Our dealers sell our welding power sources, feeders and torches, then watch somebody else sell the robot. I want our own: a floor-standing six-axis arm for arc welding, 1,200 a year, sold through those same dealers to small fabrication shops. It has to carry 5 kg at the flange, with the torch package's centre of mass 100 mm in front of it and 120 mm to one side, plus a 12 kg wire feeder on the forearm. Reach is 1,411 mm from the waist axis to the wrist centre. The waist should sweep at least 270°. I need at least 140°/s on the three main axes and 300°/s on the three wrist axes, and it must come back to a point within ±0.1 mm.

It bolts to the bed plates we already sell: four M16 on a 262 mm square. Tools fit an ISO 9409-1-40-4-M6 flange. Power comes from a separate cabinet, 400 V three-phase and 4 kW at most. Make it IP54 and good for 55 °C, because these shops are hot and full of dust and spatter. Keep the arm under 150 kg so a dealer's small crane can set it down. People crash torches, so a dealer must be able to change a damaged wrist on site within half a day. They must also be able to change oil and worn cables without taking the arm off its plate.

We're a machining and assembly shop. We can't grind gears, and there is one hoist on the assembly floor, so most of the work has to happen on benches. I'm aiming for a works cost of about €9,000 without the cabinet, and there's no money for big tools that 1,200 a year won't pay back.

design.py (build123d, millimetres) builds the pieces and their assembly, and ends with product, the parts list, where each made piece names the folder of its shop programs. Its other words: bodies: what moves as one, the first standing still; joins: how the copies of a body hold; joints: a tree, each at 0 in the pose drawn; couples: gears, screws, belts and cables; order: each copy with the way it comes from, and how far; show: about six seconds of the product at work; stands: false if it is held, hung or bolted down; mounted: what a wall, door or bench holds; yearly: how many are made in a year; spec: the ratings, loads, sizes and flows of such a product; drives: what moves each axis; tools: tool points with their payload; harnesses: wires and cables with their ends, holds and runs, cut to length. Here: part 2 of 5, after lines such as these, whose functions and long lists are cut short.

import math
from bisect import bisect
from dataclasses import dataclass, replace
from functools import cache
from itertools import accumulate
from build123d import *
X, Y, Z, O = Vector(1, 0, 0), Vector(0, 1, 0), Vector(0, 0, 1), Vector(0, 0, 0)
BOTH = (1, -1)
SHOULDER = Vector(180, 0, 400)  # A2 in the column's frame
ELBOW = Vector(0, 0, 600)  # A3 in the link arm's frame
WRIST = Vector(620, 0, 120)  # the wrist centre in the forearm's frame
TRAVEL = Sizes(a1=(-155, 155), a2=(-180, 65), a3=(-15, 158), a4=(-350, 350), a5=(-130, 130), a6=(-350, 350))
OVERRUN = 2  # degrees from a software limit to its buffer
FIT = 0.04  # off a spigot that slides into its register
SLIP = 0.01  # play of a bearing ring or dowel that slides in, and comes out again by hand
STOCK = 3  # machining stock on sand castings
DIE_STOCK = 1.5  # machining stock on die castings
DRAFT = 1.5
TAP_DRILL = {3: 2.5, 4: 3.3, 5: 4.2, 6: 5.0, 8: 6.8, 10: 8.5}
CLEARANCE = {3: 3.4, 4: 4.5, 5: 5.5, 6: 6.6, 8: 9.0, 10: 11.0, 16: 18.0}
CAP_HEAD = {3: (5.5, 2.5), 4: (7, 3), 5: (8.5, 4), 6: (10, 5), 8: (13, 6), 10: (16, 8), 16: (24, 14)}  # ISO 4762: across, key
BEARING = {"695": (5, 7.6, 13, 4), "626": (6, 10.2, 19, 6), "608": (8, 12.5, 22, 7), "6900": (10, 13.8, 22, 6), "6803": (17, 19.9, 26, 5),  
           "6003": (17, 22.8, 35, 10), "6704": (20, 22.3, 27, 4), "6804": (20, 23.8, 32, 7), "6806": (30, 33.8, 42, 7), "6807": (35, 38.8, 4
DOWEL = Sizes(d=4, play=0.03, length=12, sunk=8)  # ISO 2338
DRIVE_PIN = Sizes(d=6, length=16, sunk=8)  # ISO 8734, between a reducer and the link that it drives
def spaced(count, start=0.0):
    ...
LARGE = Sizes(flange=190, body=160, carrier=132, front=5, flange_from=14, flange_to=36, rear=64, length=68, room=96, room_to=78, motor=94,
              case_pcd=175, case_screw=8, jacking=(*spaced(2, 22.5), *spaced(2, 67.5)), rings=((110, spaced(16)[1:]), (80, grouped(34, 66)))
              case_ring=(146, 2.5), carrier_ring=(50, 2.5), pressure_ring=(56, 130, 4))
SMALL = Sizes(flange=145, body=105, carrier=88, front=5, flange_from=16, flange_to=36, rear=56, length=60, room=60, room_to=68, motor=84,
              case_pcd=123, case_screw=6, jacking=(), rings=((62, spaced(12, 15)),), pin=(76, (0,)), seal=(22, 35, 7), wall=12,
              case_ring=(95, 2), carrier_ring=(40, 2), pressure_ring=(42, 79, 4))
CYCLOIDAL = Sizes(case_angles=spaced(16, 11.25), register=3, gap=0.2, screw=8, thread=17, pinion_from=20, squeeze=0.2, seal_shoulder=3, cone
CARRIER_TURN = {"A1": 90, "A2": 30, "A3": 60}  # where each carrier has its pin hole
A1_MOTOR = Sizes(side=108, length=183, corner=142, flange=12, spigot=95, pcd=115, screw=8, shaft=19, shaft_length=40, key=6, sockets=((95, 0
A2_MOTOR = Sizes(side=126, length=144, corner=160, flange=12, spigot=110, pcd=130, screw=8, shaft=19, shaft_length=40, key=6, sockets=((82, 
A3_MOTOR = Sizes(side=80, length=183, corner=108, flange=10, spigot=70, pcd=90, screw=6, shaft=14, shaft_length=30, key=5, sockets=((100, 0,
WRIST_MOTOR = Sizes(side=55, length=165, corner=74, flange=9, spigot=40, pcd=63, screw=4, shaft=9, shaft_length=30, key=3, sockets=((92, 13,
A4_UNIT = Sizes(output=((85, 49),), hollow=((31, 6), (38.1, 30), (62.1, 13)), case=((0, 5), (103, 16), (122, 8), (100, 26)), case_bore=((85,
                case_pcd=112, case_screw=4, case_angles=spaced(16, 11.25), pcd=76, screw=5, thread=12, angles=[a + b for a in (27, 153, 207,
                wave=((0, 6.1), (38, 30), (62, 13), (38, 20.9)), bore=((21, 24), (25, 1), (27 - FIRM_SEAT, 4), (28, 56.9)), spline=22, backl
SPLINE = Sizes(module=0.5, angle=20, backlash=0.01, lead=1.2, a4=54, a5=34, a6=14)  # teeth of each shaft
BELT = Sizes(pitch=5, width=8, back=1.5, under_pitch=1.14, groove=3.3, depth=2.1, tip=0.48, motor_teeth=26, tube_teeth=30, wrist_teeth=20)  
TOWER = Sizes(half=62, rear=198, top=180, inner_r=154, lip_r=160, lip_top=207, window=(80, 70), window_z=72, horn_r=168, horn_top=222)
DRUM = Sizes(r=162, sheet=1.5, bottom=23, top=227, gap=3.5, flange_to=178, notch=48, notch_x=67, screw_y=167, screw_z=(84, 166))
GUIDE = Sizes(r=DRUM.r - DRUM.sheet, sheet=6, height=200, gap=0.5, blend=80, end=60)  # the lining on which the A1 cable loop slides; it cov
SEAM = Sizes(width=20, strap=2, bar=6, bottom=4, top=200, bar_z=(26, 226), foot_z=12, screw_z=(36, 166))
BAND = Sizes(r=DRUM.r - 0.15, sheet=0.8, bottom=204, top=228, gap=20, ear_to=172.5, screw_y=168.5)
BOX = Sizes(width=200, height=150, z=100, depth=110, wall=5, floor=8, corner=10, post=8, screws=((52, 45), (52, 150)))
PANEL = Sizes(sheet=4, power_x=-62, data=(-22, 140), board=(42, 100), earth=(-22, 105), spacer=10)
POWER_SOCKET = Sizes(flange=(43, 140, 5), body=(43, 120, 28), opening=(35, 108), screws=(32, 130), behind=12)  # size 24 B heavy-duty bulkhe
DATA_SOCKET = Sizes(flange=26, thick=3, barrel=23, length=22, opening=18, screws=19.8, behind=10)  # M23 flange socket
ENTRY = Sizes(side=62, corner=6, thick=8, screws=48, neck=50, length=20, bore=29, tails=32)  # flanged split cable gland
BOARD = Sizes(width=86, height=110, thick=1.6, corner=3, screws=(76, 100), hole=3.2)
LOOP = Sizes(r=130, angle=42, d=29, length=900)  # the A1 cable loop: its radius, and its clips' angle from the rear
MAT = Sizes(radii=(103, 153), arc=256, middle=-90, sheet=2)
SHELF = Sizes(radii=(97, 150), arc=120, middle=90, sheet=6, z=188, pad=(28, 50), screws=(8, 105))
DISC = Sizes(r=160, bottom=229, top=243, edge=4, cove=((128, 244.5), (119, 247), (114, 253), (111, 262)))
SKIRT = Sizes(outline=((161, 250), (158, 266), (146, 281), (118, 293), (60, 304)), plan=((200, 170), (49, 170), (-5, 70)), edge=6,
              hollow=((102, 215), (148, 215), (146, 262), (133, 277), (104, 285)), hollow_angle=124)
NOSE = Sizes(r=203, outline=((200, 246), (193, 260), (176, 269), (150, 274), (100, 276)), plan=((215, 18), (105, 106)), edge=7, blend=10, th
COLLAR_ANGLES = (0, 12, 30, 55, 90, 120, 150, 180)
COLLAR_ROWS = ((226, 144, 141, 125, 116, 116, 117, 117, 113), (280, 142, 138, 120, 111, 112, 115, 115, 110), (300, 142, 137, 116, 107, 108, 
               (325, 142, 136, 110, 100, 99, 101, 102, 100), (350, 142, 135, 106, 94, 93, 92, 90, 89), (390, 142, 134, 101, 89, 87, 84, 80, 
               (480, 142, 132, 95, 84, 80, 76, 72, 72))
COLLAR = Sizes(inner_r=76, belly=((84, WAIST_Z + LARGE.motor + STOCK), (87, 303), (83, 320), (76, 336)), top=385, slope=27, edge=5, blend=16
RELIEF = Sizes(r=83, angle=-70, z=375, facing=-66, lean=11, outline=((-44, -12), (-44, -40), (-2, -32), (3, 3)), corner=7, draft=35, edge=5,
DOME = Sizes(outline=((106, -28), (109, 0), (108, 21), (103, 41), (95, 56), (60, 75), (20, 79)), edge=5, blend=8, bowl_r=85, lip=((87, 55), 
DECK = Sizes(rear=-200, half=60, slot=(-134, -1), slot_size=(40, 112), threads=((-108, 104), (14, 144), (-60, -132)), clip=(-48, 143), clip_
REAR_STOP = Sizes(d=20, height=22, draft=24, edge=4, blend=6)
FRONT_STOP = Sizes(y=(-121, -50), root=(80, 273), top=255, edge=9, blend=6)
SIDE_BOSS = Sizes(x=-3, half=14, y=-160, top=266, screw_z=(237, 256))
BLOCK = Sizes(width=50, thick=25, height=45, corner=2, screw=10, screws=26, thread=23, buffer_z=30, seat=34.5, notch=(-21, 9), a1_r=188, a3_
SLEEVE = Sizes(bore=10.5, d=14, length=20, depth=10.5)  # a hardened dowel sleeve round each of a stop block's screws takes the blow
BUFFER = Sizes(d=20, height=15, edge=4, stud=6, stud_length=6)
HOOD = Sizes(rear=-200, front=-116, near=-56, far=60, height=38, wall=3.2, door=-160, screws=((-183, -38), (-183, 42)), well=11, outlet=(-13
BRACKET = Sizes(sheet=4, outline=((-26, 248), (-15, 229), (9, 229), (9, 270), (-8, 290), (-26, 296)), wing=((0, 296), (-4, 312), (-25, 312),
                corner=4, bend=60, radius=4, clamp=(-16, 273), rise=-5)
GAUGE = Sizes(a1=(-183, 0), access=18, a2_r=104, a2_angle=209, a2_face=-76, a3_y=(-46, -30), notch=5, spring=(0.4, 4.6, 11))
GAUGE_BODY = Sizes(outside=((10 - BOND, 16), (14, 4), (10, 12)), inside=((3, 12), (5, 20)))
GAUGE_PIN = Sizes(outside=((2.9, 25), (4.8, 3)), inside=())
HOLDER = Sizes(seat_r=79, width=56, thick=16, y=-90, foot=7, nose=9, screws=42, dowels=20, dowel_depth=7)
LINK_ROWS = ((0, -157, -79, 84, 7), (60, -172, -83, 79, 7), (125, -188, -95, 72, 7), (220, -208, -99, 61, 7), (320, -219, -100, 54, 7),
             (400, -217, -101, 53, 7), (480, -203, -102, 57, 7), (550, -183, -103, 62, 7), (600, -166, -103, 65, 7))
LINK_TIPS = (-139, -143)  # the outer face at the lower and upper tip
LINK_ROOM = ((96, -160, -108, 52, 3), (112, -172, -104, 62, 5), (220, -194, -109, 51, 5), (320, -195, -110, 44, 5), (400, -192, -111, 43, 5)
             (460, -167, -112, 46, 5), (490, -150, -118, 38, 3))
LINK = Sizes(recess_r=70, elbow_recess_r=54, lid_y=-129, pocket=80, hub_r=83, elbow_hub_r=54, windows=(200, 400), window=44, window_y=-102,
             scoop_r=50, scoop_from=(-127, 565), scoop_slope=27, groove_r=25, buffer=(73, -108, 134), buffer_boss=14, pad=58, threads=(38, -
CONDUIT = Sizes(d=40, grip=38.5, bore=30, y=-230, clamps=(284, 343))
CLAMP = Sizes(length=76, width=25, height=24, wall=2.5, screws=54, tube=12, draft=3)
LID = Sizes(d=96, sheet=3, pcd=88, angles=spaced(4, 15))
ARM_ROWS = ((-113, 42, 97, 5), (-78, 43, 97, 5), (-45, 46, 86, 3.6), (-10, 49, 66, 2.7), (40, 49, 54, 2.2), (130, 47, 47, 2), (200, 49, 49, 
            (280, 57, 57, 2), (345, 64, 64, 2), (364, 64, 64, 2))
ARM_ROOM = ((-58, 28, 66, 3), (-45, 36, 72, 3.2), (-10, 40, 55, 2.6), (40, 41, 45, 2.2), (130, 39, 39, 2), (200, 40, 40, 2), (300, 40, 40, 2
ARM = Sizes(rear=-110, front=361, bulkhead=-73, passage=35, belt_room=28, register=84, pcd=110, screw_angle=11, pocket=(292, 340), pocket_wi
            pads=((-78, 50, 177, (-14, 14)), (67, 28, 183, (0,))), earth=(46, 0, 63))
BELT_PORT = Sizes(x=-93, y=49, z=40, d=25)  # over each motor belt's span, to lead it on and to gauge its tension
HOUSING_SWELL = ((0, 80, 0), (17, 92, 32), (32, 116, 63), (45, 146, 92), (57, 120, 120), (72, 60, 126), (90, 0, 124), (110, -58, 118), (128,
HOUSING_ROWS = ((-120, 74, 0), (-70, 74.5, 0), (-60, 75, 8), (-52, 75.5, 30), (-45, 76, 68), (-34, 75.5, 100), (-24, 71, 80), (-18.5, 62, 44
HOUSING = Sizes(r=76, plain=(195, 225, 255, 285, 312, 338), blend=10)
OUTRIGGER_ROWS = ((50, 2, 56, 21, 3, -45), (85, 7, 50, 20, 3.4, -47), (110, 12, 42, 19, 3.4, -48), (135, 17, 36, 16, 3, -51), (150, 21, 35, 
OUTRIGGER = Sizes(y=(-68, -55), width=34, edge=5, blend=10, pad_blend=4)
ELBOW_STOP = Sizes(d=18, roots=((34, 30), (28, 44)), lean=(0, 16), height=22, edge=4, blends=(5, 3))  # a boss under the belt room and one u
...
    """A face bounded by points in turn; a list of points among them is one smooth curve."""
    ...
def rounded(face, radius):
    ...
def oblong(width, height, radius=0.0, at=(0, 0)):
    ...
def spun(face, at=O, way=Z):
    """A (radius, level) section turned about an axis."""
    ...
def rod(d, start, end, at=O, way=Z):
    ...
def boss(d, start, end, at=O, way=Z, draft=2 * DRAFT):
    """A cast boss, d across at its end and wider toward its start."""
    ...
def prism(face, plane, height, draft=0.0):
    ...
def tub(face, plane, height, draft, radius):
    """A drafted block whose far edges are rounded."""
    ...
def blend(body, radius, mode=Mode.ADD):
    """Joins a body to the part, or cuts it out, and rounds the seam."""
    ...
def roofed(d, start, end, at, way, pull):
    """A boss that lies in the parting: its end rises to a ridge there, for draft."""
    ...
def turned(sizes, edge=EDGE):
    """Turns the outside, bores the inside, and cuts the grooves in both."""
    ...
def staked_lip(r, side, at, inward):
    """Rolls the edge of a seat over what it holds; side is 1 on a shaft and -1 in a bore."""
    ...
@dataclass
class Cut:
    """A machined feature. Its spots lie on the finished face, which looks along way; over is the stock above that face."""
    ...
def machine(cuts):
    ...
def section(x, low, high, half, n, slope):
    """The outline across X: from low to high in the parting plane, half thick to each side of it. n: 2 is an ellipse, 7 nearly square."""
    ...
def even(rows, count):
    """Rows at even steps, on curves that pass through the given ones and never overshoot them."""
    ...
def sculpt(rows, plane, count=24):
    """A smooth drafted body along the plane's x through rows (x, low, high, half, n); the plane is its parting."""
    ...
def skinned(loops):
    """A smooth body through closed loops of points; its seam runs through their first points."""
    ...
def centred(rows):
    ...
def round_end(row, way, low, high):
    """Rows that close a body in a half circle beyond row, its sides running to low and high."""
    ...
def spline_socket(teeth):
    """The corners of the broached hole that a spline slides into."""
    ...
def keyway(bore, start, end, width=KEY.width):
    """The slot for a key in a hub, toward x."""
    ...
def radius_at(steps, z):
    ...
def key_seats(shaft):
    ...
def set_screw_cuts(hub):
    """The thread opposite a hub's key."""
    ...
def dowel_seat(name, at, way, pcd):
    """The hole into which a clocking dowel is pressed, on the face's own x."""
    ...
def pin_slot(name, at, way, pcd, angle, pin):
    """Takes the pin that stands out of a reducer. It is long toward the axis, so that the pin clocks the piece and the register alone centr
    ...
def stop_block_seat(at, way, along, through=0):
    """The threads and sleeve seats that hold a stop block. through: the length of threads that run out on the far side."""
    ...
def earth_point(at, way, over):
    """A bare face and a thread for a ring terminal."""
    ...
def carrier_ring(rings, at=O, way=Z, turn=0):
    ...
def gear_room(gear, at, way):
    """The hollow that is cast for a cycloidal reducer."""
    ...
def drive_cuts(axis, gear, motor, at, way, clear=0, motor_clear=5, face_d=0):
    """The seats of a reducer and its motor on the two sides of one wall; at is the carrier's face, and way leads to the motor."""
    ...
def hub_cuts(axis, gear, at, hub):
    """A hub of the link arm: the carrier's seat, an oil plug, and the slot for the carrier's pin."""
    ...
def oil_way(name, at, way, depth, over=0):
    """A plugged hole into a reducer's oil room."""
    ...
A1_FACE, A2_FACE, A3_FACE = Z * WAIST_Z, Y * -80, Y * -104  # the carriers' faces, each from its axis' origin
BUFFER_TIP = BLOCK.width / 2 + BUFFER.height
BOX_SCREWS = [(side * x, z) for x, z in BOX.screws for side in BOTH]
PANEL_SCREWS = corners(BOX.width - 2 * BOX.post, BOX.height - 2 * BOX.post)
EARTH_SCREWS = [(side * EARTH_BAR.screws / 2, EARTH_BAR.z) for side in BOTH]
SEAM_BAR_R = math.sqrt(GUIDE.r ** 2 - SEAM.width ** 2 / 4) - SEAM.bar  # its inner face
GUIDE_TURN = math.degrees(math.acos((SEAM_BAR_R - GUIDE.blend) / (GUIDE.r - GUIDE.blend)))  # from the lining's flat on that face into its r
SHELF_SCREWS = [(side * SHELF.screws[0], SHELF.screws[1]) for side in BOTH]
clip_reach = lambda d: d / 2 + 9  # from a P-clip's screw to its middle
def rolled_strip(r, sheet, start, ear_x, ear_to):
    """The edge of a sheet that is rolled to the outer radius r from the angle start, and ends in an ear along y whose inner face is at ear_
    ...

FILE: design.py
def make_drum_half():
    height = DRUM.top - DRUM.bottom
    with BuildPart() as half:
        extrude(rolled_strip(DRUM.r, DRUM.sheet, math.degrees(DRUM.gap / DRUM.r) - 90, TOWER.half, DRUM.flange_to), height / 2, both=True)
        notch = outline((0, 0), polar(2 * DRUM.r, math.degrees(math.acos(DRUM.notch_x / DRUM.r))), (0, 2 * DRUM.r))
        for side in BOTH:
            extrude(Pos(0, 0, side * height / 2) * notch, DRUM.notch, both=True, mode=Mode.SUBTRACT)
        add([rod(CLEARANCE[6] + 1, 0, DRUM.r, (0, DRUM.screw_y, z - DRUM.bottom - height / 2), X) for z in DRUM.screw_z], mode=Mode.SUBTRACT)
    return half.part


def make_cable_guide():
    centre = polar(GUIDE.r - GUIDE.blend, GUIDE_TURN - 90)
    with BuildPart() as guide:
        with BuildSketch():
            with BuildLine():
                blends = [CenterArc(centre, GUIDE.blend - inset, -90, GUIDE_TURN) for inset in (0, GUIDE.sheet)]
                rounds = [CenterArc((0, 0), GUIDE.r - inset, GUIDE_TURN - 90, GUIDE.end + 90 - GUIDE_TURN) for inset in (0, GUIDE.sheet)]
                Polyline(blends[0] @ 0, (GUIDE.gap, -SEAM_BAR_R), (GUIDE.gap, GUIDE.sheet - SEAM_BAR_R), blends[1] @ 0)
                Line(rounds[0] @ 1, rounds[1] @ 1)
            make_face()
        extrude(amount=GUIDE.height / 2, both=True)
    return guide.part


def sector(sizes):
    """A part of a ring with rounded corners."""
    with BuildSketch() as sketch:
        with BuildLine():
            inside, outside = [CenterArc((0, 0), r, sizes.middle - sizes.arc / 2, sizes.arc) for r in sizes.radii]
            for end in (0, 1):
                Line(inside @ end, outside @ end)
        make_face()
        fillet(sketch.vertices(), 10)
    return sketch.face()


def make_loop_mat():
    with BuildPart() as mat:
        extrude(sector(MAT), MAT.sheet, dir=Z)
    return mat.part


def make_loop_shelf():
    with BuildPart() as shelf:
        extrude(sector(SHELF), SHELF.sheet, dir=Z)
        with Locations(*SHELF_SCREWS):
            Hole(CLEARANCE[4] / 2)
    return shelf.part


def make_drum_band():
    with BuildPart() as band:
        extrude(rolled_strip(BAND.r + BAND.sheet, BAND.sheet, -90, BAND.gap, BAND.ear_to), (BAND.top - BAND.bottom) / 2, both=True)
        mirror(about=Plane.YZ)
        add(rod(CLEARANCE[3], -DRUM.r, DRUM.r, Y * BAND.screw_y, X), mode=Mode.SUBTRACT)
    return band.part


def make_seam_strap():
    with BuildPart() as strap:
        extrude(oblong(SEAM.width, SEAM.top - SEAM.bottom, 6, (0, (SEAM.top + SEAM.bottom) / 2)), SEAM.strap)
        with Locations(*((0, z) for z in (SEAM.foot_z, *SEAM.screw_z))):
            Hole(CLEARANCE[6] / 2)
    return strap.part


def seam_bar_cuts():
    return [Cut("tap", "seam screws", Z, [(0, z, SEAM.bar) for z in SEAM.screw_z], 6, SEAM.bar, through=True)]


def make_seam_bar():
    with BuildPart() as bar:
        extrude(oblong(SEAM.width, SEAM.bar_z[1] - SEAM.bar_z[0], 6, (0, sum(SEAM.bar_z) / 2)), SEAM.bar)
        machine(seam_bar_cuts())
    return bar.part


@cache
def box_form():
    """The connector box as cast, its floor on z = 0."""
    rim = seat(Z * (BOX.depth + DIE_STOCK), -Z)
    with BuildPart() as room:
        add(tub(oblong(BOX.width - 2 * BOX.wall, BOX.height - 2 * BOX.wall, BOX.corner - 3), rim, BOX.depth + DIE_STOCK - BOX.floor, 2, 3))
        add([boss(2 * BOX.post, 0, BOX.depth + DIE_STOCK, (x, y, 0), draft=2) for x, y in PANEL_SCREWS], mode=Mode.SUBTRACT)
    with BuildPart() as form:
        extrude(rim * oblong(BOX.width, BOX.height, BOX.corner), BOX.depth + 2 * DIE_STOCK, taper=2)
        add(room.part, mode=Mode.SUBTRACT)
    return form.part


@cache
def box_cuts():
    size, gland = (BOX.width + 30, BOX.height + 30), Vector(0, BOX.z - TOWER.window_z)
    return [Cut("flat", "back", -Z, [O], 50, over=DIE_STOCK, size=size),
            Cut("pocket", "gland hole", -Z, [gland], ENTRY.neck + 0.5, BOX.floor + 1, through=True),
            Cut("tap", "gland screws", -Z, [gland + at for at in corners(ENTRY.screws, ENTRY.screws)], 5, BOX.floor, through=True),
            Cut("drill", "box screws", -Z, [(x, BOX.z - z, 0) for x, z in BOX_SCREWS], CLEARANCE[6], BOX.floor, through=True),
            Cut("drill", "earth bar screws", -Z, [(x, BOX.z - z, 0) for x, z in EARTH_SCREWS], CLEARANCE[5], BOX.floor, through=True),
            Cut("flat", "rim", Z, [Z * BOX.depth], 50, over=DIE_STOCK, size=size),
            Cut("tap", "panel screws", Z, [(x, y, BOX.depth) for x, y in PANEL_SCREWS], 5, 14)]


def make_connector_box():
    with BuildPart() as box:
        add(box_form())
        machine(box_cuts())
    return box.part


PANEL_POWER, PANEL_DATA, PANEL_BOARD = Vector(PANEL.power_x, 0), Vector(PANEL.data[0], BOX.z - PANEL.data[1]), Vector(PANEL.board[0], BOX.z - PANEL.board[1])


@cache
def panel_cuts():
    tapped = lambda name, at, offsets, d: Cut("tap", name, Z, [at + (x, y, PANEL.sheet) for x, y in offsets], d, PANEL.sheet, through=True)
    return [tapped("power socket screws", PANEL_POWER, corners(*POWER_SOCKET.screws), 4),
            tapped("data socket screws", PANEL_DATA, corners(DATA_SOCKET.screws, DATA_SOCKET.screws), 3),
            tapped("earth screw", O, [(PANEL.earth[0], BOX.z - PANEL.earth[1])], 5),
            tapped("board spacers", PANEL_BOARD, corners(*BOARD.screws), 3)]


def make_connector_plate():
    with BuildPart() as plate:
        extrude(oblong(BOX.width, BOX.height, BOX.corner), PANEL.sheet)
        extrude(oblong(*POWER_SOCKET.opening, 2, PANEL_POWER), PANEL.sheet, mode=Mode.SUBTRACT)
        with Locations(PANEL_DATA):
            Hole(DATA_SOCKET.opening / 2 + 0.5)
        with Locations(*PANEL_SCREWS):
            Hole(CLEARANCE[5] / 2)
        machine(panel_cuts())
    return plate.part


def make_resolver_board():
    with BuildPart() as board:
        extrude(oblong(BOARD.width, BOARD.height, BOARD.corner), BOARD.thick)
        with Locations(*corners(*BOARD.screws)):
            Hole(BOARD.hole / 2)
    return board.part


# ================================================================ column
GAUGE_WAY = Vector(polar(1, GAUGE.a2_angle)[0], 0, polar(1, GAUGE.a2_angle)[1])  # from A2 to its zeroing pin
PORT_WAY = Vector(*polar(1, COLLAR.port_angle))
SOLE = Plane.XY.offset(DISC.bottom - STOCK)


def shoulder_stop(end):
    """The face that the link arm's buffer meets beyond one end of A2."""
    side, (x, y, z) = 1 if end else -1, LINK.buffer
    return Plane(Pos(SHOULDER) * Rot(0, TRAVEL.a2[end] + side * OVERRUN + 90, 0) * on((side * (x + BUFFER.height), y, z), X * -side, Y))


def mound(r, line, plan, edge):
    """A dome on the sole, cut to a plan, with the cut's edges rounded."""
    with BuildPart() as part:
        add(Rot(0, 0, 180) * spun(outline((0, SOLE.origin.Z), [(r, SOLE.origin.Z), *line], (0, line[-1][1]))))
        extrude(SOLE * outline(*mirrored(plan)), 90, taper=2 * DRAFT, mode=Mode.INTERSECT)
        fillet([e for e in part.faces().filter_by(GeomType.REVOLUTION).edges() if e.center().Z > DISC.bottom and abs(e.center().Y) > 30 and e.length > 40], edge)
    return part.part


def front_stop():
    """A low lug beside the nose, whose front leans as the buffer does."""
    face, (x, z), low = shoulder_stop(1), FRONT_STOP.root, SOLE.origin.Z - 10
    front = [(face.origin.X + (face.origin.Z - level) * face.z_dir.Z / face.z_dir.X, level) for level in (low, FRONT_STOP.top)]
    with BuildPart() as lug:
        extrude(Plane.XZ.offset(-FRONT_STOP.y[1]) * outline((x, low), *front, (x, z)), 100)
        split(bisect_by=Plane(Location((0, FRONT_STOP.y[0], DISC.top), (90 - 2 * DRAFT, 0, 0))), keep=Keep.BOTTOM)
        fillet([e for e in lug.edges() if e.center().Z > DISC.bottom and e.center().Y < FRONT_STOP.y[1] - 1 and e.center().X > x + 1], FRONT_STOP.edge)
        split(bisect_by=SOLE)
    return lug.part


def collar_body():
    """The collar and the neck, cut off at a slant."""
    rear = len(COLLAR_ANGLES) - 1
    plans = [(z, mirrored([polar(r, angle) for r, angle in zip(radii, COLLAR_ANGLES)])) for z, *radii in even(COLLAR_ROWS, 14)]
    with BuildPart() as body:
        add(skinned([[Vector(x, y, z) for x, y in plan[rear:] + plan[:rear]] for z, plan in plans]))
        split(bisect_by=Plane(Location((0, 0, COLLAR.top), (0, -COLLAR.slope, 0))), keep=Keep.BOTTOM)
        fillet(body.faces().sort_by(Axis.Z)[-1].edges(), COLLAR.edge)
    return body.part


def collar_relief():
    out = Vector(*polar(1, RELIEF.facing), math.tan(math.radians(RELIEF.lean)))
    with BuildPart() as relief:
        extrude(seat((*polar(RELIEF.r, RELIEF.angle), RELIEF.z), out, Z.cross(out)) * rounded(outline(*RELIEF.outline), RELIEF.corner), 20, taper=-RELIEF.draft)
        fillet(relief.faces().sort_by(Axis(O, out))[0].edges(), RELIEF.edge)
    return relief.part


@cache
def column_form():
    """The column as cast: a domed skirt with its nose and stop lugs, blended into the collar round the waist motor, and that into the shoulder housing; the disc and deck behind."""
    sole, case_y, bowl_y = SOLE.origin.Z, A2_FACE.Y + LARGE.flange_to - STOCK, A2_FACE.Y + LARGE.motor + STOCK
    dome = outline((0, DOME.outline[0][1]), list(DOME.outline), (0, DOME.outline[-1][1]))
    disc = outline((0, sole), (DISC.r, sole), (DISC.r - 0.5, DISC.cove[0][1]), list(DISC.cove), (0, DISC.cove[-1][1]))
    with BuildPart() as rear_stop:
        add(shoulder_stop(0) * boss(REAR_STOP.d, -REAR_STOP.height, 0, draft=REAR_STOP.draft))
        fillet(rear_stop.edges().sort_by(Axis.Z)[-1], REAR_STOP.edge)
    with BuildPart() as form:
        add(mound(DISC.r + 2, SKIRT.outline, SKIRT.plan, SKIRT.edge))
        blend(mound(NOSE.r, NOSE.outline, NOSE.plan, NOSE.edge), NOSE.blend)
        blend(front_stop(), FRONT_STOP.blend)
        blend(collar_body(), COLLAR.blend)
        blend(rear_stop.part, REAR_STOP.blend)
        blend(spun(dome.fillet_2d(DOME.edge, dome.vertices().sort_by(Axis.X)[-1:]), SHOULDER, Y), DOME.blend)
        blend(collar_relief(), RELIEF.rim, Mode.SUBTRACT)
        blend(boss(24, 20, 2 - GAUGE.a2_face, SHOULDER + GAUGE_WAY * (GAUGE.a2_r + 4), -Y), 5)
        blend(boss(16, -16, 2, COLLAR.earth, -Y, 10), 3)
        add(spun(disc.fillet_2d(DISC.edge, disc.vertices().sort_by(Axis.X)[-2:-1])))
        extrude(SOLE * oblong(100, 2 * DECK.half, 12, (DECK.rear + 50, 0)), DISC.top + 2 - sole, taper=DRAFT)
        add(tub(oblong(2 * SIDE_BOSS.half, 30, 8, (SIDE_BOSS.x, SIDE_BOSS.y + 12)), SOLE, SIDE_BOSS.top - sole, DRAFT, 5))
        add(boss(LARGE.flange, 0, -case_y, SHOULDER, -Y))
        add(spun(outline((0, bowl_y), (DOME.bowl_r, bowl_y), *DOME.lip, (0, DOME.lip[-1][1])), SHOULDER, Y), mode=Mode.SUBTRACT)
        add(gear_room(LARGE, SHOULDER + A2_FACE, Y), mode=Mode.SUBTRACT)
    return form.part


@cache
def column_cores():
    """The waist motor's well, which follows the collar's flare, with its side port; the waist reducer's room and the hollow under the skirt, on one print."""
    top = COLLAR_ROWS[-1][0]
    well = spun(outline((0, COLLAR.belly[0][1]), list(COLLAR.belly), (COLLAR.inner_r, top), (0, top)))
    port = rod(COLLAR.port, 0, DISC.r, Z * COLLAR.port_z, PORT_WAY) & column_form()
    hollow = Solid.revolve(Plane.XZ * rounded(outline(*SKIRT.hollow), 6), SKIRT.hollow_angle, Axis.Z).moved(Rot(0, 0, -SKIRT.hollow_angle / 2))
    return [well + port, prism(oblong(250, 270, 40, (35, 0)), seat(SOLE.origin, -Z), 30, 4 * DRAFT) + [gear_room(LARGE, A1_FACE, Z), hollow]]


@cache
def column_cuts():
    side = (SIDE_BOSS.x, SIDE_BOSS.y)
    notch = SHOULDER + GAUGE_WAY * GAUGE.a2_r + Y * GAUGE.a2_face
    filler, floor = SHOULDER + (0, A2_FACE.Y + LARGE.room_to - 4, DOME.outline[1][0] - 3), LARGE.rear + CYCLOIDAL.gap
    return [Cut("flat", "sole", -Z, [Z * DISC.bottom], 200, over=STOCK, size=(-2 * DECK.rear + 30, 2 * DISC.r + 20)),
            *drive_cuts("A1", LARGE, A1_MOTOR, A1_FACE, Z, face_d=A1_MOTOR.side + 8),
            Cut("counterbore", "A1 motor corners", Z, ring(A1_FACE + Z * LARGE.motor, Z, A1_MOTOR.corner - 46, spaced(4, 45)), 50, over=5),
            *drive_cuts("A2", LARGE, A2_MOTOR, SHOULDER + A2_FACE, Y, clear=36),
            *stop_block_seat((BLOCK.a1_r, 0, DISC.bottom), -Z, Y, NOSE.thread), *earth_point(COLLAR.earth, -Y, 3),
            Cut("flat", "cable slot", -Z, [(*DECK.slot, DISC.bottom)], DECK.slot_size[0] - 4, DISC.top + 2 - DISC.bottom, size=DECK.slot_size, through=True),
            Cut("tap", "loop clip screw", -Z, [(*polar(LOOP.r - clip_reach(LOOP.d), 180 - LOOP.angle), DISC.bottom)], 6, 10),
            Cut("tap", "threads for extra load", -Z, [(x, y, DISC.bottom) for x, y in DECK.threads], 8, DISC.top + 2 - DISC.bottom, through=True),
            Cut("flat", "clip seat", Z, [(*DECK.clip, DISC.top)], 11, over=5, size=(20, 46)),
            Cut("face", "clip seat", Z, [Vector(*DECK.trunk_clip, DISC.top) + polar(10, DECK.trunk_turn)], 42, over=5),
            Cut("tap", "clip screws", -Z, [(*at, DISC.bottom) for at in (DECK.clip, DECK.trunk_clip)], 6, DISC.top + 2 - DISC.bottom, through=True),
            Cut("flat", "deck", Z, [(DECK.rear + 37, 0, DISC.top)], 20, over=DISC.cove[-1][1] - DISC.top, size=(98, 2 * DECK.half + 20)),
            Cut("tap", "hood screws", -Z, [(x, y, DISC.bottom) for x, y in HOOD.screws], 5, DISC.top + 2 - DISC.bottom, through=True),
            Cut("ream", "A1 gauge", -Z, [(*GAUGE.a1, DISC.bottom)], 10, DISC.top + 2 - DISC.bottom, through=True),
            Cut("flat", "bracket seat", -Y, [(*side, sum(SIDE_BOSS.screw_z) / 2)], 20, over=4, size=(50, 60)),
            Cut("tap", "bracket screws", -Y, [(*side, z) for z in SIDE_BOSS.screw_z], 6, 14),
            Cut("face", "notch face", -Y, [notch], 40, over=3),
            Cut("notch", "A2 zero notch", -Y, [notch], GAUGE.notch),
            Cut("counterbore", "A2 sump", -Y, [SHOULDER + A2_FACE + (0, floor, -OIL.sump[0])], *OIL.sump[1:]),
            *oil_way("A2 filler", filler, Z, 60, 4), *oil_way("A1 filler", OIL.a1, Y, 66, 6),
            *oil_way("A2 drain", SHOULDER + A2_FACE + (0, LARGE.motor, -OIL.a2_drain_r), Y, LARGE.motor - floor - 5)]


def make_column():
    with BuildPart() as column:
        add(column_form())
        add(column_cores(), mode=Mode.SUBTRACT)
        machine(column_cuts())
    return column.part


@cache
def block_cuts():
    screws = [(side * BLOCK.screws / 2, 0, BLOCK.height) for side in BOTH]
    return [Cut("drill", "screws", Z, screws, CLEARANCE[BLOCK.screw], BLOCK.height, through=True),
            Cut("counterbore", "screw heads", Z, screws, CAP_HEAD[BLOCK.screw][0] + 1, BLOCK.height - BLOCK.seat),
            Cut("seat", "sleeves", -Z, [(x, y, 0) for x, y, _ in screws], SLEEVE.d + DOWEL.play, SLEEVE.depth),
            Cut("notch", "zero notch", Z, [(*BLOCK.notch, BLOCK.height)], GAUGE.notch),
            *(Cut("tap", "buffers", X * side, [(side * BLOCK.width / 2, 0, BLOCK.buffer_z)], BUFFER.stud, BUFFER.stud_length + 2, through=True) for side in BOTH)]


def make_stop_block():
    with BuildPart() as block:
        extrude(oblong(BLOCK.width, BLOCK.thick, BLOCK.corner), BLOCK.height)
        machine(block_cuts())
    return block.part


@cache
def hood_form():
    with BuildPart() as form:
        extrude(oblong(HOOD.front - HOOD.rear, HOOD.far - HOOD.near, 8, ((HOOD.front + HOOD.rear) / 2, (HOOD.far + HOOD.near) / 2)), HOOD.height, taper=3)
        fillet(form.edges().group_by(Axis.Z)[-1], 2)
        for x, y in HOOD.screws:
            add([boss(HOOD.well, -HOOD.height, -HOOD.wall, (x, y, 0), -Z, 1), rod(CLEARANCE[5], 0, HOOD.wall, (x, y, 0))], mode=Mode.SUBTRACT)
    return form.part


def make_cable_hood():
    inside = HOOD.height - HOOD.wall
    with BuildPart() as hood:
        add(hood_form())
        room = oblong(200, HOOD.far - HOOD.near - 2 * HOOD.wall, 8 - HOOD.wall, (HOOD.rear + HOOD.wall + 100, (HOOD.far + HOOD.near) / 2))
        add(tub(room, Plane.XY, inside, 3, 1), mode=Mode.SUBTRACT)
        extrude(oblong(200, 200, at=(HOOD.door + 100, 0)), inside, taper=3, mode=Mode.SUBTRACT)
        x, y, d = HOOD.outlet
        extrude(oblong(3 * d, d, d / 2, (x + d, y)), HOOD.height, taper=1, mode=Mode.SUBTRACT)
        add(boss(GAUGE.access, inside, HOOD.height, (*GAUGE.a1, 0)), mode=Mode.SUBTRACT)
        add([boss(HOOD.well + 4, -inside - 1, 0, (x, y, 0), -Z, 1) & hood_form() for x, y in HOOD.screws])
    return hood.part


BRACKET_BEND = Axis((BRACKET.outline[0][0], 0, -BRACKET.radius), -Y)
WING = Pos(BRACKET_BEND.position) * Rot(0, -BRACKET.bend, 0) * Pos(0, 0, BRACKET.radius)


def bracket_leaves():
    """The plate and the wing, each flat and with its holes."""
    leaves = []
    for points, holes in ((BRACKET.outline, [(SIDE_BOSS.x, z) for z in SIDE_BOSS.screw_z]), (BRACKET.wing, [Vector(BRACKET.clamp) + polar(clip_reach(CONDUIT.d), BRACKET.rise + 90)])):
        with BuildSketch() as leaf:
            add(outline(*points))
            fillet([corner for corner in leaf.vertices() if abs(corner.X - points[0][0]) > 1], BRACKET.corner)
            with Locations(*holes):
                Circle(CLEARANCE[6] / 2, mode=Mode.SUBTRACT)
        leaves.append(leaf.face())
    return leaves


def make_conduit_bracket():
    plate, wing = bracket_leaves()
    with BuildPart() as bracket:
        extrude(plate, BRACKET.sheet)
        revolve(bracket.faces().sort_by(Axis.X)[0], BRACKET_BEND, BRACKET.bend)
        extrude(WING * wing, BRACKET.sheet)
    return bracket.part


# ================================================================ link arm
LINK_PARTING = Plane(O, Z, -X)


@cache
def link_skin():
    lower, upper = LINK_ROWS[0], LINK_ROWS[-1]
    return sculpt([*round_end(lower, -1, LINK_TIPS[0], lower[2]), *LINK_ROWS, *round_end(upper, 1, LINK_TIPS[1], upper[2])], LINK_PARTING, 48)


@cache
def link_form():
    """The link arm as cast, with its hubs, buffer bosses and stop pad."""
    x, y, z = LINK.buffer
    with BuildPart() as form:
        add(link_skin())
        for r, sunk, at in ((LINK.hub_r, 20, A2_FACE), (LINK.elbow_hub_r, 12, ELBOW + A3_FACE)):
            add(roofed(2 * r, -sunk, CYCLOIDAL.register + STOCK, at, Y, X))
        add([boss(2 * LINK.buffer_boss - 4, 0, x + 2, (0, y, z), X * side, DRAFT) for side in BOTH])
        add(roofed(LINK.pad, -14, 2, (0, BLOCK.a3_y, ELBOW.Z - BLOCK.a3_r), Y, X))
    return form.part


@cache
def link_room():
    """The core of the hollow arm, carried on two prints through the inner wall."""
    return sculpt(LINK_ROOM, LINK_PARTING).fuse(*(rod(LINK.window - 6, -30, 45, (0, LINK.window_y, z), Y) for z in LINK.windows))


@cache
def link_hollows():
    """The recess in each hub, the scoop that leads to the upper one, and the conduit's groove."""
    recess = lambda r, at: spun(outline((0, 0), [(r - 4, 0), (r - 1, 1.2), (r, 4)], (r + 3, 100), (0, 100)), at, -Y)
    down, out = Vector(0, *polar(1, -90 - LINK.scoop_slope)), Vector(0, *polar(1, 180 - LINK.scoop_slope))
    scoop = rod(2 * LINK.scoop_r, -10, 240, Vector(0, *LINK.scoop_from) + out * LINK.scoop_r, down)
    return [recess(LINK.recess_r, A2_FACE - Y * (LARGE.wall + STOCK)), recess(LINK.elbow_recess_r, ELBOW + Y * (LINK.lid_y - STOCK)),
            scoop.split(Plane.XZ.offset(STOCK + 1 - LINK.lid_y)), rod(2 * LINK.groove_r, 150, 500, Y * (CONDUIT.y - 2))]

@cache
def link_cuts():
    x, y, z = LINK.buffer
    lid, clamp_y, pad = ELBOW + Y * LINK.lid_y, CONDUIT.y + CLAMP.height, Vector(0, BLOCK.a3_y, ELBOW.Z - BLOCK.a3_r)
    holder = GAUGE_WAY * HOLDER.seat_r + Y * HOLDER.y
    windows = [(0, LINK.window_y, level) for level in LINK.windows]
    return [*hub_cuts("A2", LARGE, A2_FACE, 2 * LINK.hub_r + 6),
            Cut("drill", "A2 pin hole", Y, carrier_ring([LARGE.pin], A2_FACE, Y, CARRIER_TURN["A2"]), DRIVE_PIN.d - 0.5, LARGE.wall + STOCK, through=True),
            *hub_cuts("A3", SMALL, ELBOW + A3_FACE, 2 * LINK.elbow_hub_r + 6),
            Cut("face", "stop pad", Y, [pad], LINK.pad + 6, over=3),
            *stop_block_seat(pad, Y, X),
            Cut("face", "window seats", Y, windows, LINK.window + 8, over=5, inner=LINK.window - 8),
            Cut("pocket", "windows", Y, windows, LINK.window, 12, inner=LINK.window - 8),
            Cut("face", "screw face", -Y, [A2_FACE - Y * LARGE.wall], 2 * LINK.recess_r - 8, over=STOCK + 1),
            Cut("tap", "threads for extra load", -Y, [(side * LINK.threads[0], *LINK.threads[1:]) for side in BOTH], 5, 10, over=1.5),
            Cut("face", "lid seat", -Y, [lid], LID.d + 3, over=STOCK + 1),
            Cut("pocket", "screw pocket", -Y, [lid], LINK.pocket, A3_FACE.Y - SMALL.wall - LINK.lid_y),
            Cut("tap", "lid screws", -Y, ring(lid, -Y, LID.pcd, LID.angles), 4, 9),
            Cut("flat", "clamp seats", -Y, [(0, clamp_y, level) for level in CONDUIT.clamps], CLAMP.width + 2, over=16, size=(CLAMP.length + 2, CLAMP.width + 2)),
            Cut("tap", "clamp screws", -Y, [(side * CLAMP.screws / 2, clamp_y, level) for level in CONDUIT.clamps for side in BOTH], 6, 15, through=True),
            Cut("flat", "holder seat", GAUGE_WAY, [holder], 20, over=7, size=(HOLDER.width + 30, HOLDER.thick + 12)),
            Cut("tap", "holder screws", GAUGE_WAY, ring(holder, GAUGE_WAY, HOLDER.screws, (0, 180)), 5, 10.5),
            Cut("ream", "holder dowels", GAUGE_WAY, ring(holder, GAUGE_WAY, HOLDER.dowels, (0, 180)), DOWEL.d, HOLDER.dowel_depth),
            *(cut for side in BOTH for cut in (Cut("face", "buffer seat", X * side, [(side * x, y, z)], 2 * LINK.buffer_boss, over=3),
                                               Cut("tap", "buffers", X * side, [(side * x, y, z)], BUFFER.stud, BUFFER.stud_length + 2)))]


def make_link_arm():
    with BuildPart() as link:
        add(link_form())
        for core in (link_room(), *link_hollows()):
            add(core, mode=Mode.SUBTRACT)
        machine(link_cuts())
    return link.part


def pressure_ring(gear, pin_holes=()):
    """A hard ring that spreads the carrier screws' force over the casting."""
    with BuildPart() as part:
        add(collar(*gear.pressure_ring))
        with Locations(*carrier_ring(gear.rings)):
            Hole(CLEARANCE[CYCLOIDAL.screw] / 2)
        for at in carrier_ring(pin_holes):
            with Locations(at):
                Hole(DRIVE_PIN.d / 2)
    return part.part


def make_a2_pressure_ring():
    return pressure_ring(LARGE, [LARGE.pin])


def make_a3_pressure_ring():
    return pressure_ring(SMALL)


def make_elbow_lid():
    with BuildPart() as lid:
        add(rod(LID.d, 0, LID.sheet))
        with Locations(*ring(O, Z, LID.pcd, LID.angles)):
            Hole(CLEARANCE[4] / 2)
    return lid.part


@cache
def clamp_form():
    with BuildPart() as form:
        extrude(oblong(CLAMP.length, CLAMP.width, 9), CLAMP.height, taper=CLAMP.draft)
        fillet(form.edges().group_by(Axis.Z)[-1], 2.5)
    return form.part


def make_clamp_half():
    """A shell whose two long walls sit in the conduit's corrugations."""
    inside = CLAMP.height - CLAMP.wall
    with BuildPart() as half:
        add(clamp_form())
        add(tub(oblong(CLAMP.length - 2 * CLAMP.wall, CLAMP.width - 2 * CLAMP.wall, 9 - CLAMP.wall), Plane.XY, inside, CLAMP.draft, 1), mode=Mode.SUBTRACT)
        for side in BOTH:
            at = X * (side * CLAMP.screws / 2)
            add(boss(CLAMP.tube - 1, 0, inside + 1, at + Z * (inside + 1), -Z, 1))
            add(boss(CLEARANCE[6], 0, CLAMP.height, at, Z, 0.6), mode=Mode.SUBTRACT)
        add(rod(CONDUIT.grip, -CLAMP.width, CLAMP.width, O, Y), mode=Mode.SUBTRACT)
    return half.part


def holder_outline():
    half, rise = HOLDER.width / 2, GAUGE.a2_r - HOLDER.seat_r
    side = [(half, 0), (half, HOLDER.foot), (half - 13, HOLDER.foot), (HOLDER.nose, rise + HOLDER.nose)]
    face = outline(*side, *((-x, y) for x, y in side[::-1]))
    return face.fillet_2d(3.5, [v for v in face.vertices() if abs(v.X) < half - 1])


@cache
def holder_cuts():
    return [Cut("ream", "gauge", Z, [(0, GAUGE.a2_r - HOLDER.seat_r, HOLDER.thick)], 10, HOLDER.thick, through=True),
            Cut("ream", "dowels", -Y, [(side * HOLDER.dowels / 2, 0, HOLDER.thick / 2) for side in BOTH], DOWEL.d + DOWEL.play, HOLDER.dowel_depth),
            Cut("drill", "screws", -Y, [(side * HOLDER.screws / 2, 0, HOLDER.thick / 2) for side in BOTH], CLEARANCE[5], HOLDER.foot, through=True)]


def make_gauge_holder():
    with BuildPart() as holder:
        extrude(holder_outline(), HOLDER.thick)
        machine(holder_cuts())
    return holder.part


def gauge_cuts():
    return [Cut("tap", "plug", Z, [Z * length_of(GAUGE_BODY.outside)], 6, 8)]


def make_gauge_cartridge():
    with BuildPart() as body:
        turned(GAUGE_BODY)
        machine(gauge_cuts())
    return body.part


def make_gauge_pin():
    with BuildPart() as pin:
        turned(GAUGE_PIN)
    return pin.part


def make_gauge_spring():
    wire, outer, length = GAUGE.spring
    return collar(outer - 2 * wire, outer, length)


# ================================================================ forearm
ARM_PARTING = Plane((0, 0, WRIST.Z), X, -Y)
on_a4 = lambda x, y=0, z=0: Vector(x, y, WRIST.Z + z)
PLATE_SCREWS = [(i * y, j * z) for y, z in MOTOR_PLATE.screws for i in BOTH for j in BOTH]
A3_GAUGE = Vector(BLOCK.notch[0], GAUGE.a3_y[0], -BLOCK.a3_r - BLOCK.notch[1])


def elbow_housing():
    """The housing, longer on the reducer's side than it is cast."""
    swells = [(angle, Vector(x, z) - polar(HOUSING.r, angle)) for angle, x, z in HOUSING_SWELL]
    plain = [(angle, O) for angle in HOUSING.plain]
    return skinned([[Plane.XZ.offset(-y).from_local_coords(swell * (quarter / 25) + polar(r, angle)) for angle, swell in (*plain[2:], *swells, *plain[:2])]
                    for y, r, quarter in even([(y, r, percent / 4) for y, r, percent in HOUSING_ROWS], 24)])


def outrigger():
    with BuildPart() as part:
        add(Solid.make_loft([Plane(Y * y, X, -Y) * section(*row, 0) for *row, y in even(OUTRIGGER_ROWS, 14)]))
        blend(tub(oblong(GLAND.width + 2, GLAND.height + 2, GLAND.corner + 1), seat((GLAND.x, OUTRIGGER.y[1] - 30, GLAND.z), Y), 30, 2 * DRAFT, OUTRIGGER.edge), OUTRIGGER.pad_blend)
    return part.part


def elbow_stop(end):
    """The boss that the link arm's buffer meets beyond one end of A3."""
    side = 1 if end else -1
    face = Plane(Rot(0, 180 - TRAVEL.a3[end] - side * OVERRUN, 0) * on((BLOCK.a3_r, BLOCK.a3_y + BLOCK.buffer_z, side * BUFFER_TIP), Z * side, Y))
    with BuildPart() as stop:
        with BuildSketch(face):
            Circle(ELBOW_STOP.d / 2)
        with BuildSketch(face.offset(ELBOW_STOP.height)), Locations((ELBOW_STOP.lean[end], 0)):
            Ellipse(*(size / 2 for size in ELBOW_STOP.roots[end]))
        loft()
        fillet(stop.faces().sort_by(Axis(face.origin, face.z_dir))[0].edges(), ELBOW_STOP.edge)
    return stop.part


@cache
def forearm_form():
    """The forearm as cast: the tapered tube, the elbow housing that flows into it, the outrigger, the stops and the pads for the wire feeder."""
    case_y = A3_FACE.Y + SMALL.flange_to - STOCK
    with BuildPart() as lug:
        extrude(seat(A3_GAUGE, -Y) * rounded(outline(*GAUGE_LUG.outline), GAUGE_LUG.corner), GAUGE.a3_y[0] - GAUGE.a3_y[1])
        fillet(lug.faces().filter_by(Axis.Y).edges(), GAUGE_LUG.edge)
    with BuildPart() as form:
        add(sculpt(centred(ARM_ROWS), ARM_PARTING, 30))
        blend(elbow_housing(), HOUSING.blend)
        blend(outrigger(), OUTRIGGER.blend)
        blend(lug.part, GAUGE_LUG.blend)
        for end, radius in enumerate(ELBOW_STOP.blends):
            blend(elbow_stop(end), radius)
        add([boss(2 * HOUSING.r + 4, HOUSING_ROWS[0][0] - 1, case_y, O, Y, 8),
             prism(oblong(GLAND.width + 6, GLAND.height + 6), seat((GLAND.x, OUTRIGGER.y[0] - STOCK, GLAND.z), -Y), 20)], mode=Mode.SUBTRACT)
        add([boss(d, 36, top + 2 - WRIST.Z, on_a4(x), draft=9) for x, d, top, _ in ARM.pads])
        add([boss(18, 30, WRIST.Z - TRUNK.z - TRUNK.d / 2, on_a4(x, TRUNK.y - clip_reach(TRUNK.d)), -Z) for x in TRUNK.clips])
        add(boss(16, 30, WRIST.Z - ARM.earth[2] + 2, on_a4(*ARM.earth[:2]), -Z))
        add(gear_room(SMALL, A3_FACE, Y), mode=Mode.SUBTRACT)
    return form.part


@cache
def forearm_core():
    """The belt room, the hole through the bulkhead and the long hollow, with a print at each end."""
    with BuildPart() as core:
        add(sculpt(centred(ARM_ROOM), ARM_PARTING))
        extrude(seat(on_a4(ARM.bulkhead - STOCK), -X) * oblong(2 * ARM.belt_room, 2 * (MOTOR_PLATE.pitch + ARM.belt_room), ARM.belt_room), 75)
        add(rod(ARM.passage - 6, ARM.bulkhead - 5, ARM_ROOM[0][0] + 5, on_a4(0), X))
        add(rod(2 * ARM_ROOM[-1][1] - 6, ARM.front - 10, ARM.front + 50, on_a4(0), X))
    return core.part


@cache
def forearm_cuts():
    gland, rear, front = Vector(GLAND.x, OUTRIGGER.y[0], GLAND.z), on_a4(ARM.rear), on_a4(ARM.front)
    ports = [on_a4(BELT_PORT.x, side * BELT_PORT.y, BELT_PORT.z) for side in BOTH]
    clips = [(x, TRUNK.y - clip_reach(TRUNK.d), TRUNK.z + TRUNK.d / 2 + 2) for x in TRUNK.clips]
    *in_pad, in_outrigger = (gland + (x, 0, z) for x, z in corners(*GLAND.screws))
    pockets = [Vector(0, *polar(1, a)) for a in spaced(4, 45)]
    bearing = BEARING["6806"]
    return [*drive_cuts("A3", SMALL, A3_MOTOR, A3_FACE, Y, clear=4, motor_clear=12),
            Cut("flat", "conduit flange seat", -Y, [gland], 20, over=3, size=(GLAND.width + 8, GLAND.height + 8)),
            Cut("pocket", "cable hole", -Y, [gland], GLAND.hole, OUTRIGGER.width, through=True),
            Cut("tap", "conduit flange screws", -Y, in_pad, 5, OUTRIGGER.y[1] - OUTRIGGER.y[0], through=True),
            Cut("tap", "conduit flange screws", -Y, [in_outrigger], 5, 12),
            Cut("drill", "tooling hole", -Y, [in_outrigger], TAP_DRILL[5], 42, through=True),  # for the milling fixture
            Cut("ream", "A3 gauge", -Y, [A3_GAUGE], 10, GAUGE.a3_y[1] - GAUGE.a3_y[0], through=True),
            Cut("flat", "motor plate face", -X, [rear], 50, over=STOCK + 1, size=(MOTOR_PLATE.height + 20, MOTOR_PLATE.width + 20)),
            Cut("tap", "motor plate screws", -X, [rear + (0, y, z) for y, z in PLATE_SCREWS], 5, 14),
            Cut("ream", "dowels", -X, [rear + Z * (side * MOTOR_PLATE.dowel_z) for side in BOTH], DOWEL.d, 10),
            Cut("flat", "bulkhead", -X, [on_a4(ARM.bulkhead)], 2 * TUBE_RETAINER.corner, over=STOCK + 1, size=(TUBE_RETAINER.width + 3, TUBE_RETAINER.length + 3)),
            Cut("tap", "retainer screws", -X, ring(on_a4(ARM.bulkhead), -X, TUBE_RETAINER.screws, spaced(2, 90)), 4, 10),
            Cut("seat", "tube bearing seat", -X, [on_a4(ARM.bulkhead)], bearing[2] + SLIP, bearing[3], inner=ARM.passage - 8),
            Cut("pocket", "tube passage", -X, [on_a4(ARM.bulkhead + bearing[3])], ARM.passage + 3, 10, inner=ARM.passage - 8),
            Cut("face", "wrist face", X, [front], 2 * ARM_ROWS[-1][1] + 6, over=STOCK + 1, inner=ARM.register - 12),
            Cut("seat", "wrist register", X, [front], ARM.register, NECK.spigot + 1, inner=ARM.register - 12),
            Cut("ream", "neck dowel", X, ring(front, X, ARM.pcd, (0,)), DOWEL.d + DOWEL.play, DOWEL.length - DOWEL.sunk + 2),
            Cut("drill", "wrist screws", X, ring(front, X, ARM.pcd, WRIST_SCREW_ANGLES), CLEARANCE[6], ARM.front - ARM.pocket[1], through=True),
            *(Cut("flat", "screw pocket", way, [on_a4(sum(ARM.pocket) / 2) + way * ARM.pocket_floor], 11, over=17, size=(ARM.pocket[1] - ARM.pocket[0], ARM.pocket_width + 4)) for way in pockets),
            *(cut for x, d, top, holes in ARM.pads for cut in (Cut("face", "feeder pad", Z, [(x, 0, top)], d + 6, over=3),
                                                               Cut("tap", "feeder threads", Z, [(x, y, top) for y in holes], 8, 12))),
            Cut("face", "belt port seats", Z, ports, BELT_PORT.d + 7, over=4),
            Cut("pocket", "belt ports", Z, ports, BELT_PORT.d, BELT_PORT.z - ARM.belt_room, through=True),
            Cut("face", "clip seats", -Z, clips, 22, over=30),
            Cut("tap", "clip screws", -Z, clips, 6, 10),
            *earth_point(ARM.earth, -Z, 4), *oil_way("A3 drain", OIL.a3, -Z, 48, 5)]


WRIST_SCREW_ANGLES = [a + side * ARM.screw_angle for a in spaced(4, 45) for side in BOTH]


def make_forearm():
    with BuildPart() as forearm:
        add(forearm_form())
        add(forearm_core(), mode=Mode.SUBTRACT)
        machine(forearm_cuts())
    return forearm.part


@cache
def motor_plate_cuts():
    top, motor = MOTOR_PLATE.thick, WRIST_MOTOR
    centres = [Vector(k * MOTOR_PLATE.pitch, 0, top) for k in (1, -1, 0)]
    return [Cut("pocket", "belt motor holes", Z, centres[:2], motor.spigot + MOTOR_PLATE.slack, top, through=True),  # the outer motors shift to tension their belts
            Cut("seat", "A6 motor register", Z, centres[2:], motor.spigot, top, through=True),
            Cut("tap", "motor screws", Z, [p for c in centres for p in ring(c, Z, motor.pcd, spaced(4, 45))], motor.screw, top, through=True),
            Cut("drill", "plate screws", Z, [(x, y, top) for x, y in PLATE_SCREWS], CLEARANCE[5], top, through=True),
            Cut("ream", "dowels", Z, [(0, side * MOTOR_PLATE.dowel_z, top) for side in BOTH], DOWEL.d + DOWEL.play, top, through=True),
            *(Cut("drill", "tension screws", X * side, [(side * MOTOR_PLATE.width / 2, 0, top + motor.flange / 2)], CLEARANCE[JACK.screw + 1], JACK.thick, through=True) for side in BOTH)]


def make_motor_plate():
    with BuildPart() as plate:
        extrude(oblong(MOTOR_PLATE.width, MOTOR_PLATE.height, MOTOR_PLATE.corner), MOTOR_PLATE.thick)
        extrude([oblong(JACK.thick, JACK.width, at=(side * (MOTOR_PLATE.width - JACK.thick) / 2, 0)) for side in BOTH], MOTOR_PLATE.thick + JACK.height)
        machine(motor_plate_cuts())
    return plate.part


@cache
def conduit_flange_form():
    with BuildPart() as form:
        extrude(oblong(GLAND.width, GLAND.height, GLAND.corner), GLAND.rim, taper=2)
        fillet(form.edges().group_by(Axis.Z)[-1], 2)
        add(boss(CONDUIT.d + 2 * GLAND.wall, 0, GLAND.length, draft=1))
    return form.part


def make_conduit_flange():
    """Its lip snaps into one of the conduit's corrugations."""
    inside = GLAND.rim - GLAND.wall
    with BuildPart() as relief:
        add(tub(oblong(GLAND.width - 2 * GLAND.wall, GLAND.height - 2 * GLAND.wall, GLAND.corner - GLAND.wall), Plane.XY, inside, 2, 1))
        add([boss(11, 0, inside, (x, y, inside), -Z, 2) for x, y in corners(*GLAND.screws)], mode=Mode.SUBTRACT)
    with BuildPart() as flange:
        add(conduit_flange_form())
        add([relief.part, boss(CONDUIT.d, 0, GLAND.length - GLAND.lip, draft=1), boss(CONDUIT.grip, 0, GLAND.length, draft=1)], mode=Mode.SUBTRACT)
        add([boss(CLEARANCE[5], 0, GLAND.rim, (x, y, 0), Z, 1) for x, y in corners(*GLAND.screws)], mode=Mode.SUBTRACT)
    return flange.part


def drive_shaft(sizes, teeth, cuts):
    """A long shaft with a splined socket at the wrist's end; the broach runs out in an undercut."""
    with BuildPart() as shaft:
        turned(sizes)
        extrude(Pos(0, 0, length_of(sizes.outside) - sizes.spline) * outline(*spline_socket(teeth)), sizes.spline, mode=Mode.SUBTRACT)
        machine(cuts)
    return shaft.part


def make_a4_tube():
    return drive_shaft(A4_TUBE, SPLINE.a4, key_seats(A4_TUBE))


def make_a5_tube():
    return drive_shaft(A5_TUBE, SPLINE.a5, key_seats(A5_TUBE))


def make_tube_retainer():
    with BuildPart() as retainer:
        extrude(oblong(TUBE_RETAINER.width, TUBE_RETAINER.length, TUBE_RETAINER.corner), TUBE_RETAINER.sheet)
        Hole(TUBE_RETAINER.bore / 2)
        with GridLocations(0, TUBE_RETAINER.screws, 1, 2):
            Hole(CLEARANCE[4] / 2)
    return retainer.part


def a6_shaft_cuts():
    r, width = radius_at(A6_SHAFT.outside, 0), WRIST_MOTOR.key
    return [Cut("flat", "key slot", X, [(r, 0, (A6_SHAFT.key_slot - width) / 2)], width, r / 2, 0.1, size=(A6_SHAFT.key_slot + width, width)), *set_screw_cuts(A6_SHAFT)]


def make_a6_shaft():
    return drive_shaft(A6_SHAFT, SPLINE.a6, a6_shaft_cuts())


def groove_centres(d):
    """Of the HTD groove on x in a pulley d across: the centres of its two tip radii, and of its root between them."""
    r = d / 2 - BELT.depth + BELT.groove / 2
    spread = 2 * math.degrees(math.asin((BELT.groove / 2 + BELT.tip) / 2 / r))
    return [Vector(polar(r, k * spread)) for k in (1, 0, -1)]


def belt_groove(d):
    upper, root, lower = groove_centres(d)
    with BuildSketch() as groove:
        add(outline(*(tuple(p)[:2] for p in (root, lower, lower * 1.2, upper * 1.2, upper))))
        with Locations(root):
            Circle(BELT.groove / 2)
        with Locations(upper, lower):
            Circle(BELT.tip, mode=Mode.SUBTRACT)
    return groove.face()


def pulley(sizes, teeth, flange=None, cuts=()):
    groove = Pos(0, 0, sizes.teeth[0]) * belt_groove(max(sizes.outside)[0])
    with BuildPart() as wheel:
        turned(sizes)
        extrude([Rot(0, 0, a) * groove for a in spaced(teeth)], sizes.teeth[1] - sizes.teeth[0], mode=Mode.SUBTRACT)
        keyway(min(sizes.inside)[0], 0, length_of(sizes.outside), sizes.key)
        machine(cuts)
        if flange:
            r, out = flange[0] / 2, flange[2] + STAKE
            for face, inward in ((sizes.teeth[0] - out, Z), (sizes.teeth[1] + out, -Z)):
                staked_lip(r, 1, Z * face, inward)
    return wheel.part


def make_a4_motor_pulley():
    return pulley(A4_MOTOR_PULLEY, BELT.motor_teeth, cuts=set_screw_cuts(A4_MOTOR_PULLEY))


def make_a5_motor_pulley():
    return pulley(A5_MOTOR_PULLEY, BELT.motor_teeth, cuts=set_screw_cuts(A5_MOTOR_PULLEY))


def make_a4_pulley():
    return pulley(A4_PULLEY, BELT.tube_teeth, TUBE_FLANGE, set_screw_cuts(A4_PULLEY))


def make_a5_pulley():
    return pulley(A5_PULLEY, BELT.tube_teeth, TUBE_FLANGE)


def make_wrist_pulley():
    return pulley(WRIST_PULLEY, BELT.wrist_teeth, WRIST_FLANGE)


def make_driven_pulley():
    return pulley(WRIST_PULLEY, BELT.wrist_teeth)


def make_a5_gear_pulley():
    return pulley(GEAR_PULLEY, BELT.wrist_teeth)


def collar(bore, outside, length):
    with BuildPart() as part:
        with BuildSketch():
            Circle(outside / 2)
            Circle(bore / 2, mode=Mode.SUBTRACT)
        extrude(amount=length)
    return part.part


def make_tube_pulley_flange():
    return collar(*TUBE_FLANGE)


def make_wrist_pulley_flange():
    return collar(*WRIST_FLANGE)


# ================================================================ wrist
A4_FACE, A5_FACE, A6_FACE = X * FORK.output, Y * HEAD.output_y, X * HEAD.a6_face  # where the strain-wave gears drive their links
CARTRIDGES = ((X * FORK.a5_apex, Y), (X * FORK.a6_apex, -Y), (O, -Y))  # each mitre pair's apex, and the way to its pulley
CARTRIDGE_RECESS = CARTRIDGE.outside[1][1] + CARTRIDGE.shim[2]
ROLLER_CENTRES = [Vector(IDLER.x, IDLER.z) + polar(IDLER.throw, setting) for setting in IDLER.settings]
IDLERS = [on((at.X, side * FORK.side, side * at.Y), Y * side) * Rot(0, 0, 180 - setting) for side, at, setting in zip(BOTH, ROLLER_CENTRES, IDLER.settings)]
FRONT_SHIMS = FORK.front_bearing - A6_INPUT.shim[2], FORK.front_bearing + BEARING["626"][3]  # on both sides of the A6 input shaft's bearing
FRONT_CLIP = FRONT_SHIMS[1] + A6_INPUT.shim[2]
A5_STOPS = [Rot(0, end + math.copysign(OVERRUN, end), 0) for end in TRAVEL.a5]


@cache
def neck_form():
    """The neck as cast: it is waisted between four ribs."""
    rear, front = NECK.rear - NECK.spigot - DIE_STOCK, NECK.outline[-1][1]
    spigot, bore, floor = ARM.register / 2 + DIE_STOCK, A4_UNIT.case[-1][0] / 2 - DIE_STOCK, NECK.rear + NECK.floor
    parting = NECK.outline[0][1]
    with BuildPart() as waist:
        add(spun(outline(*NECK.waist, (NECK.waist[0][0], NECK.waist[-1][1])), O, X))
        for across in (Y, Z):
            extrude(seat(X * parting, X, across) * oblong(NECK.rib, 150), 60, taper=2 * DRAFT, mode=Mode.SUBTRACT)
    with BuildPart() as form:
        add(spun(outline((NECK.bore / 2 + 0.3, rear), (spigot, rear), (spigot + 0.5, parting), *NECK.outline, (bore, front),
                         [(bore - 1.5, floor + 4), (bore - 2.7, floor + 1.2), (bore - 5.5, floor)], (NECK.bore / 2 + 0.5, floor), (NECK.bore / 2, parting)), O, X))
        add(waist.part, mode=Mode.SUBTRACT)
    return form.part


@cache
def neck_cuts():
    front, rear, (body, length) = X * NECK.front, X * NECK.rear, A4_UNIT.case[-1]
    return [Cut("face", "gear face", X, [front], 132, over=DIE_STOCK, inner=body - 8),
            Cut("seat", "gear register", X, [front], body, length + 2, inner=NECK.bore),
            Cut("tap", "A4 case screws", X, ring(front, X, A4_UNIT.case_pcd, A4_UNIT.case_angles), A4_UNIT.case_screw, 10),
            pin_slot("A4 case dowel", front, X, A4_UNIT.case_pcd, 0, DOWEL),
            Cut("face", "spigot end", -X, [rear - X * NECK.spigot], ARM.register + 10, over=DIE_STOCK, inner=NECK.bore - 2),
            Cut("spigot", "forearm register", -X, [rear], 150, over=NECK.spigot, inner=ARM.register - 2 * FIT),
            Cut("tap", "wrist screws", -X, ring(rear, X, ARM.pcd, WRIST_SCREW_ANGLES), 6, 16),
            dowel_seat("neck dowel", rear, -X, ARM.pcd)]


def make_wrist_neck():
    with BuildPart() as neck:
        add(neck_form())
        machine(neck_cuts())
    return neck.part


@cache
def wrist_skin(grown=0.0):
    """The wrist's body with both its covers."""
    rows = [(x, -width - grown, width + grown, height + grown, n) for x, height, width, n in WRIST_ROWS]
    return sculpt([*rows, *round_end(rows[-1], 1, -FORK.tip - grown, FORK.tip + grown)], Plane.XY, 32)
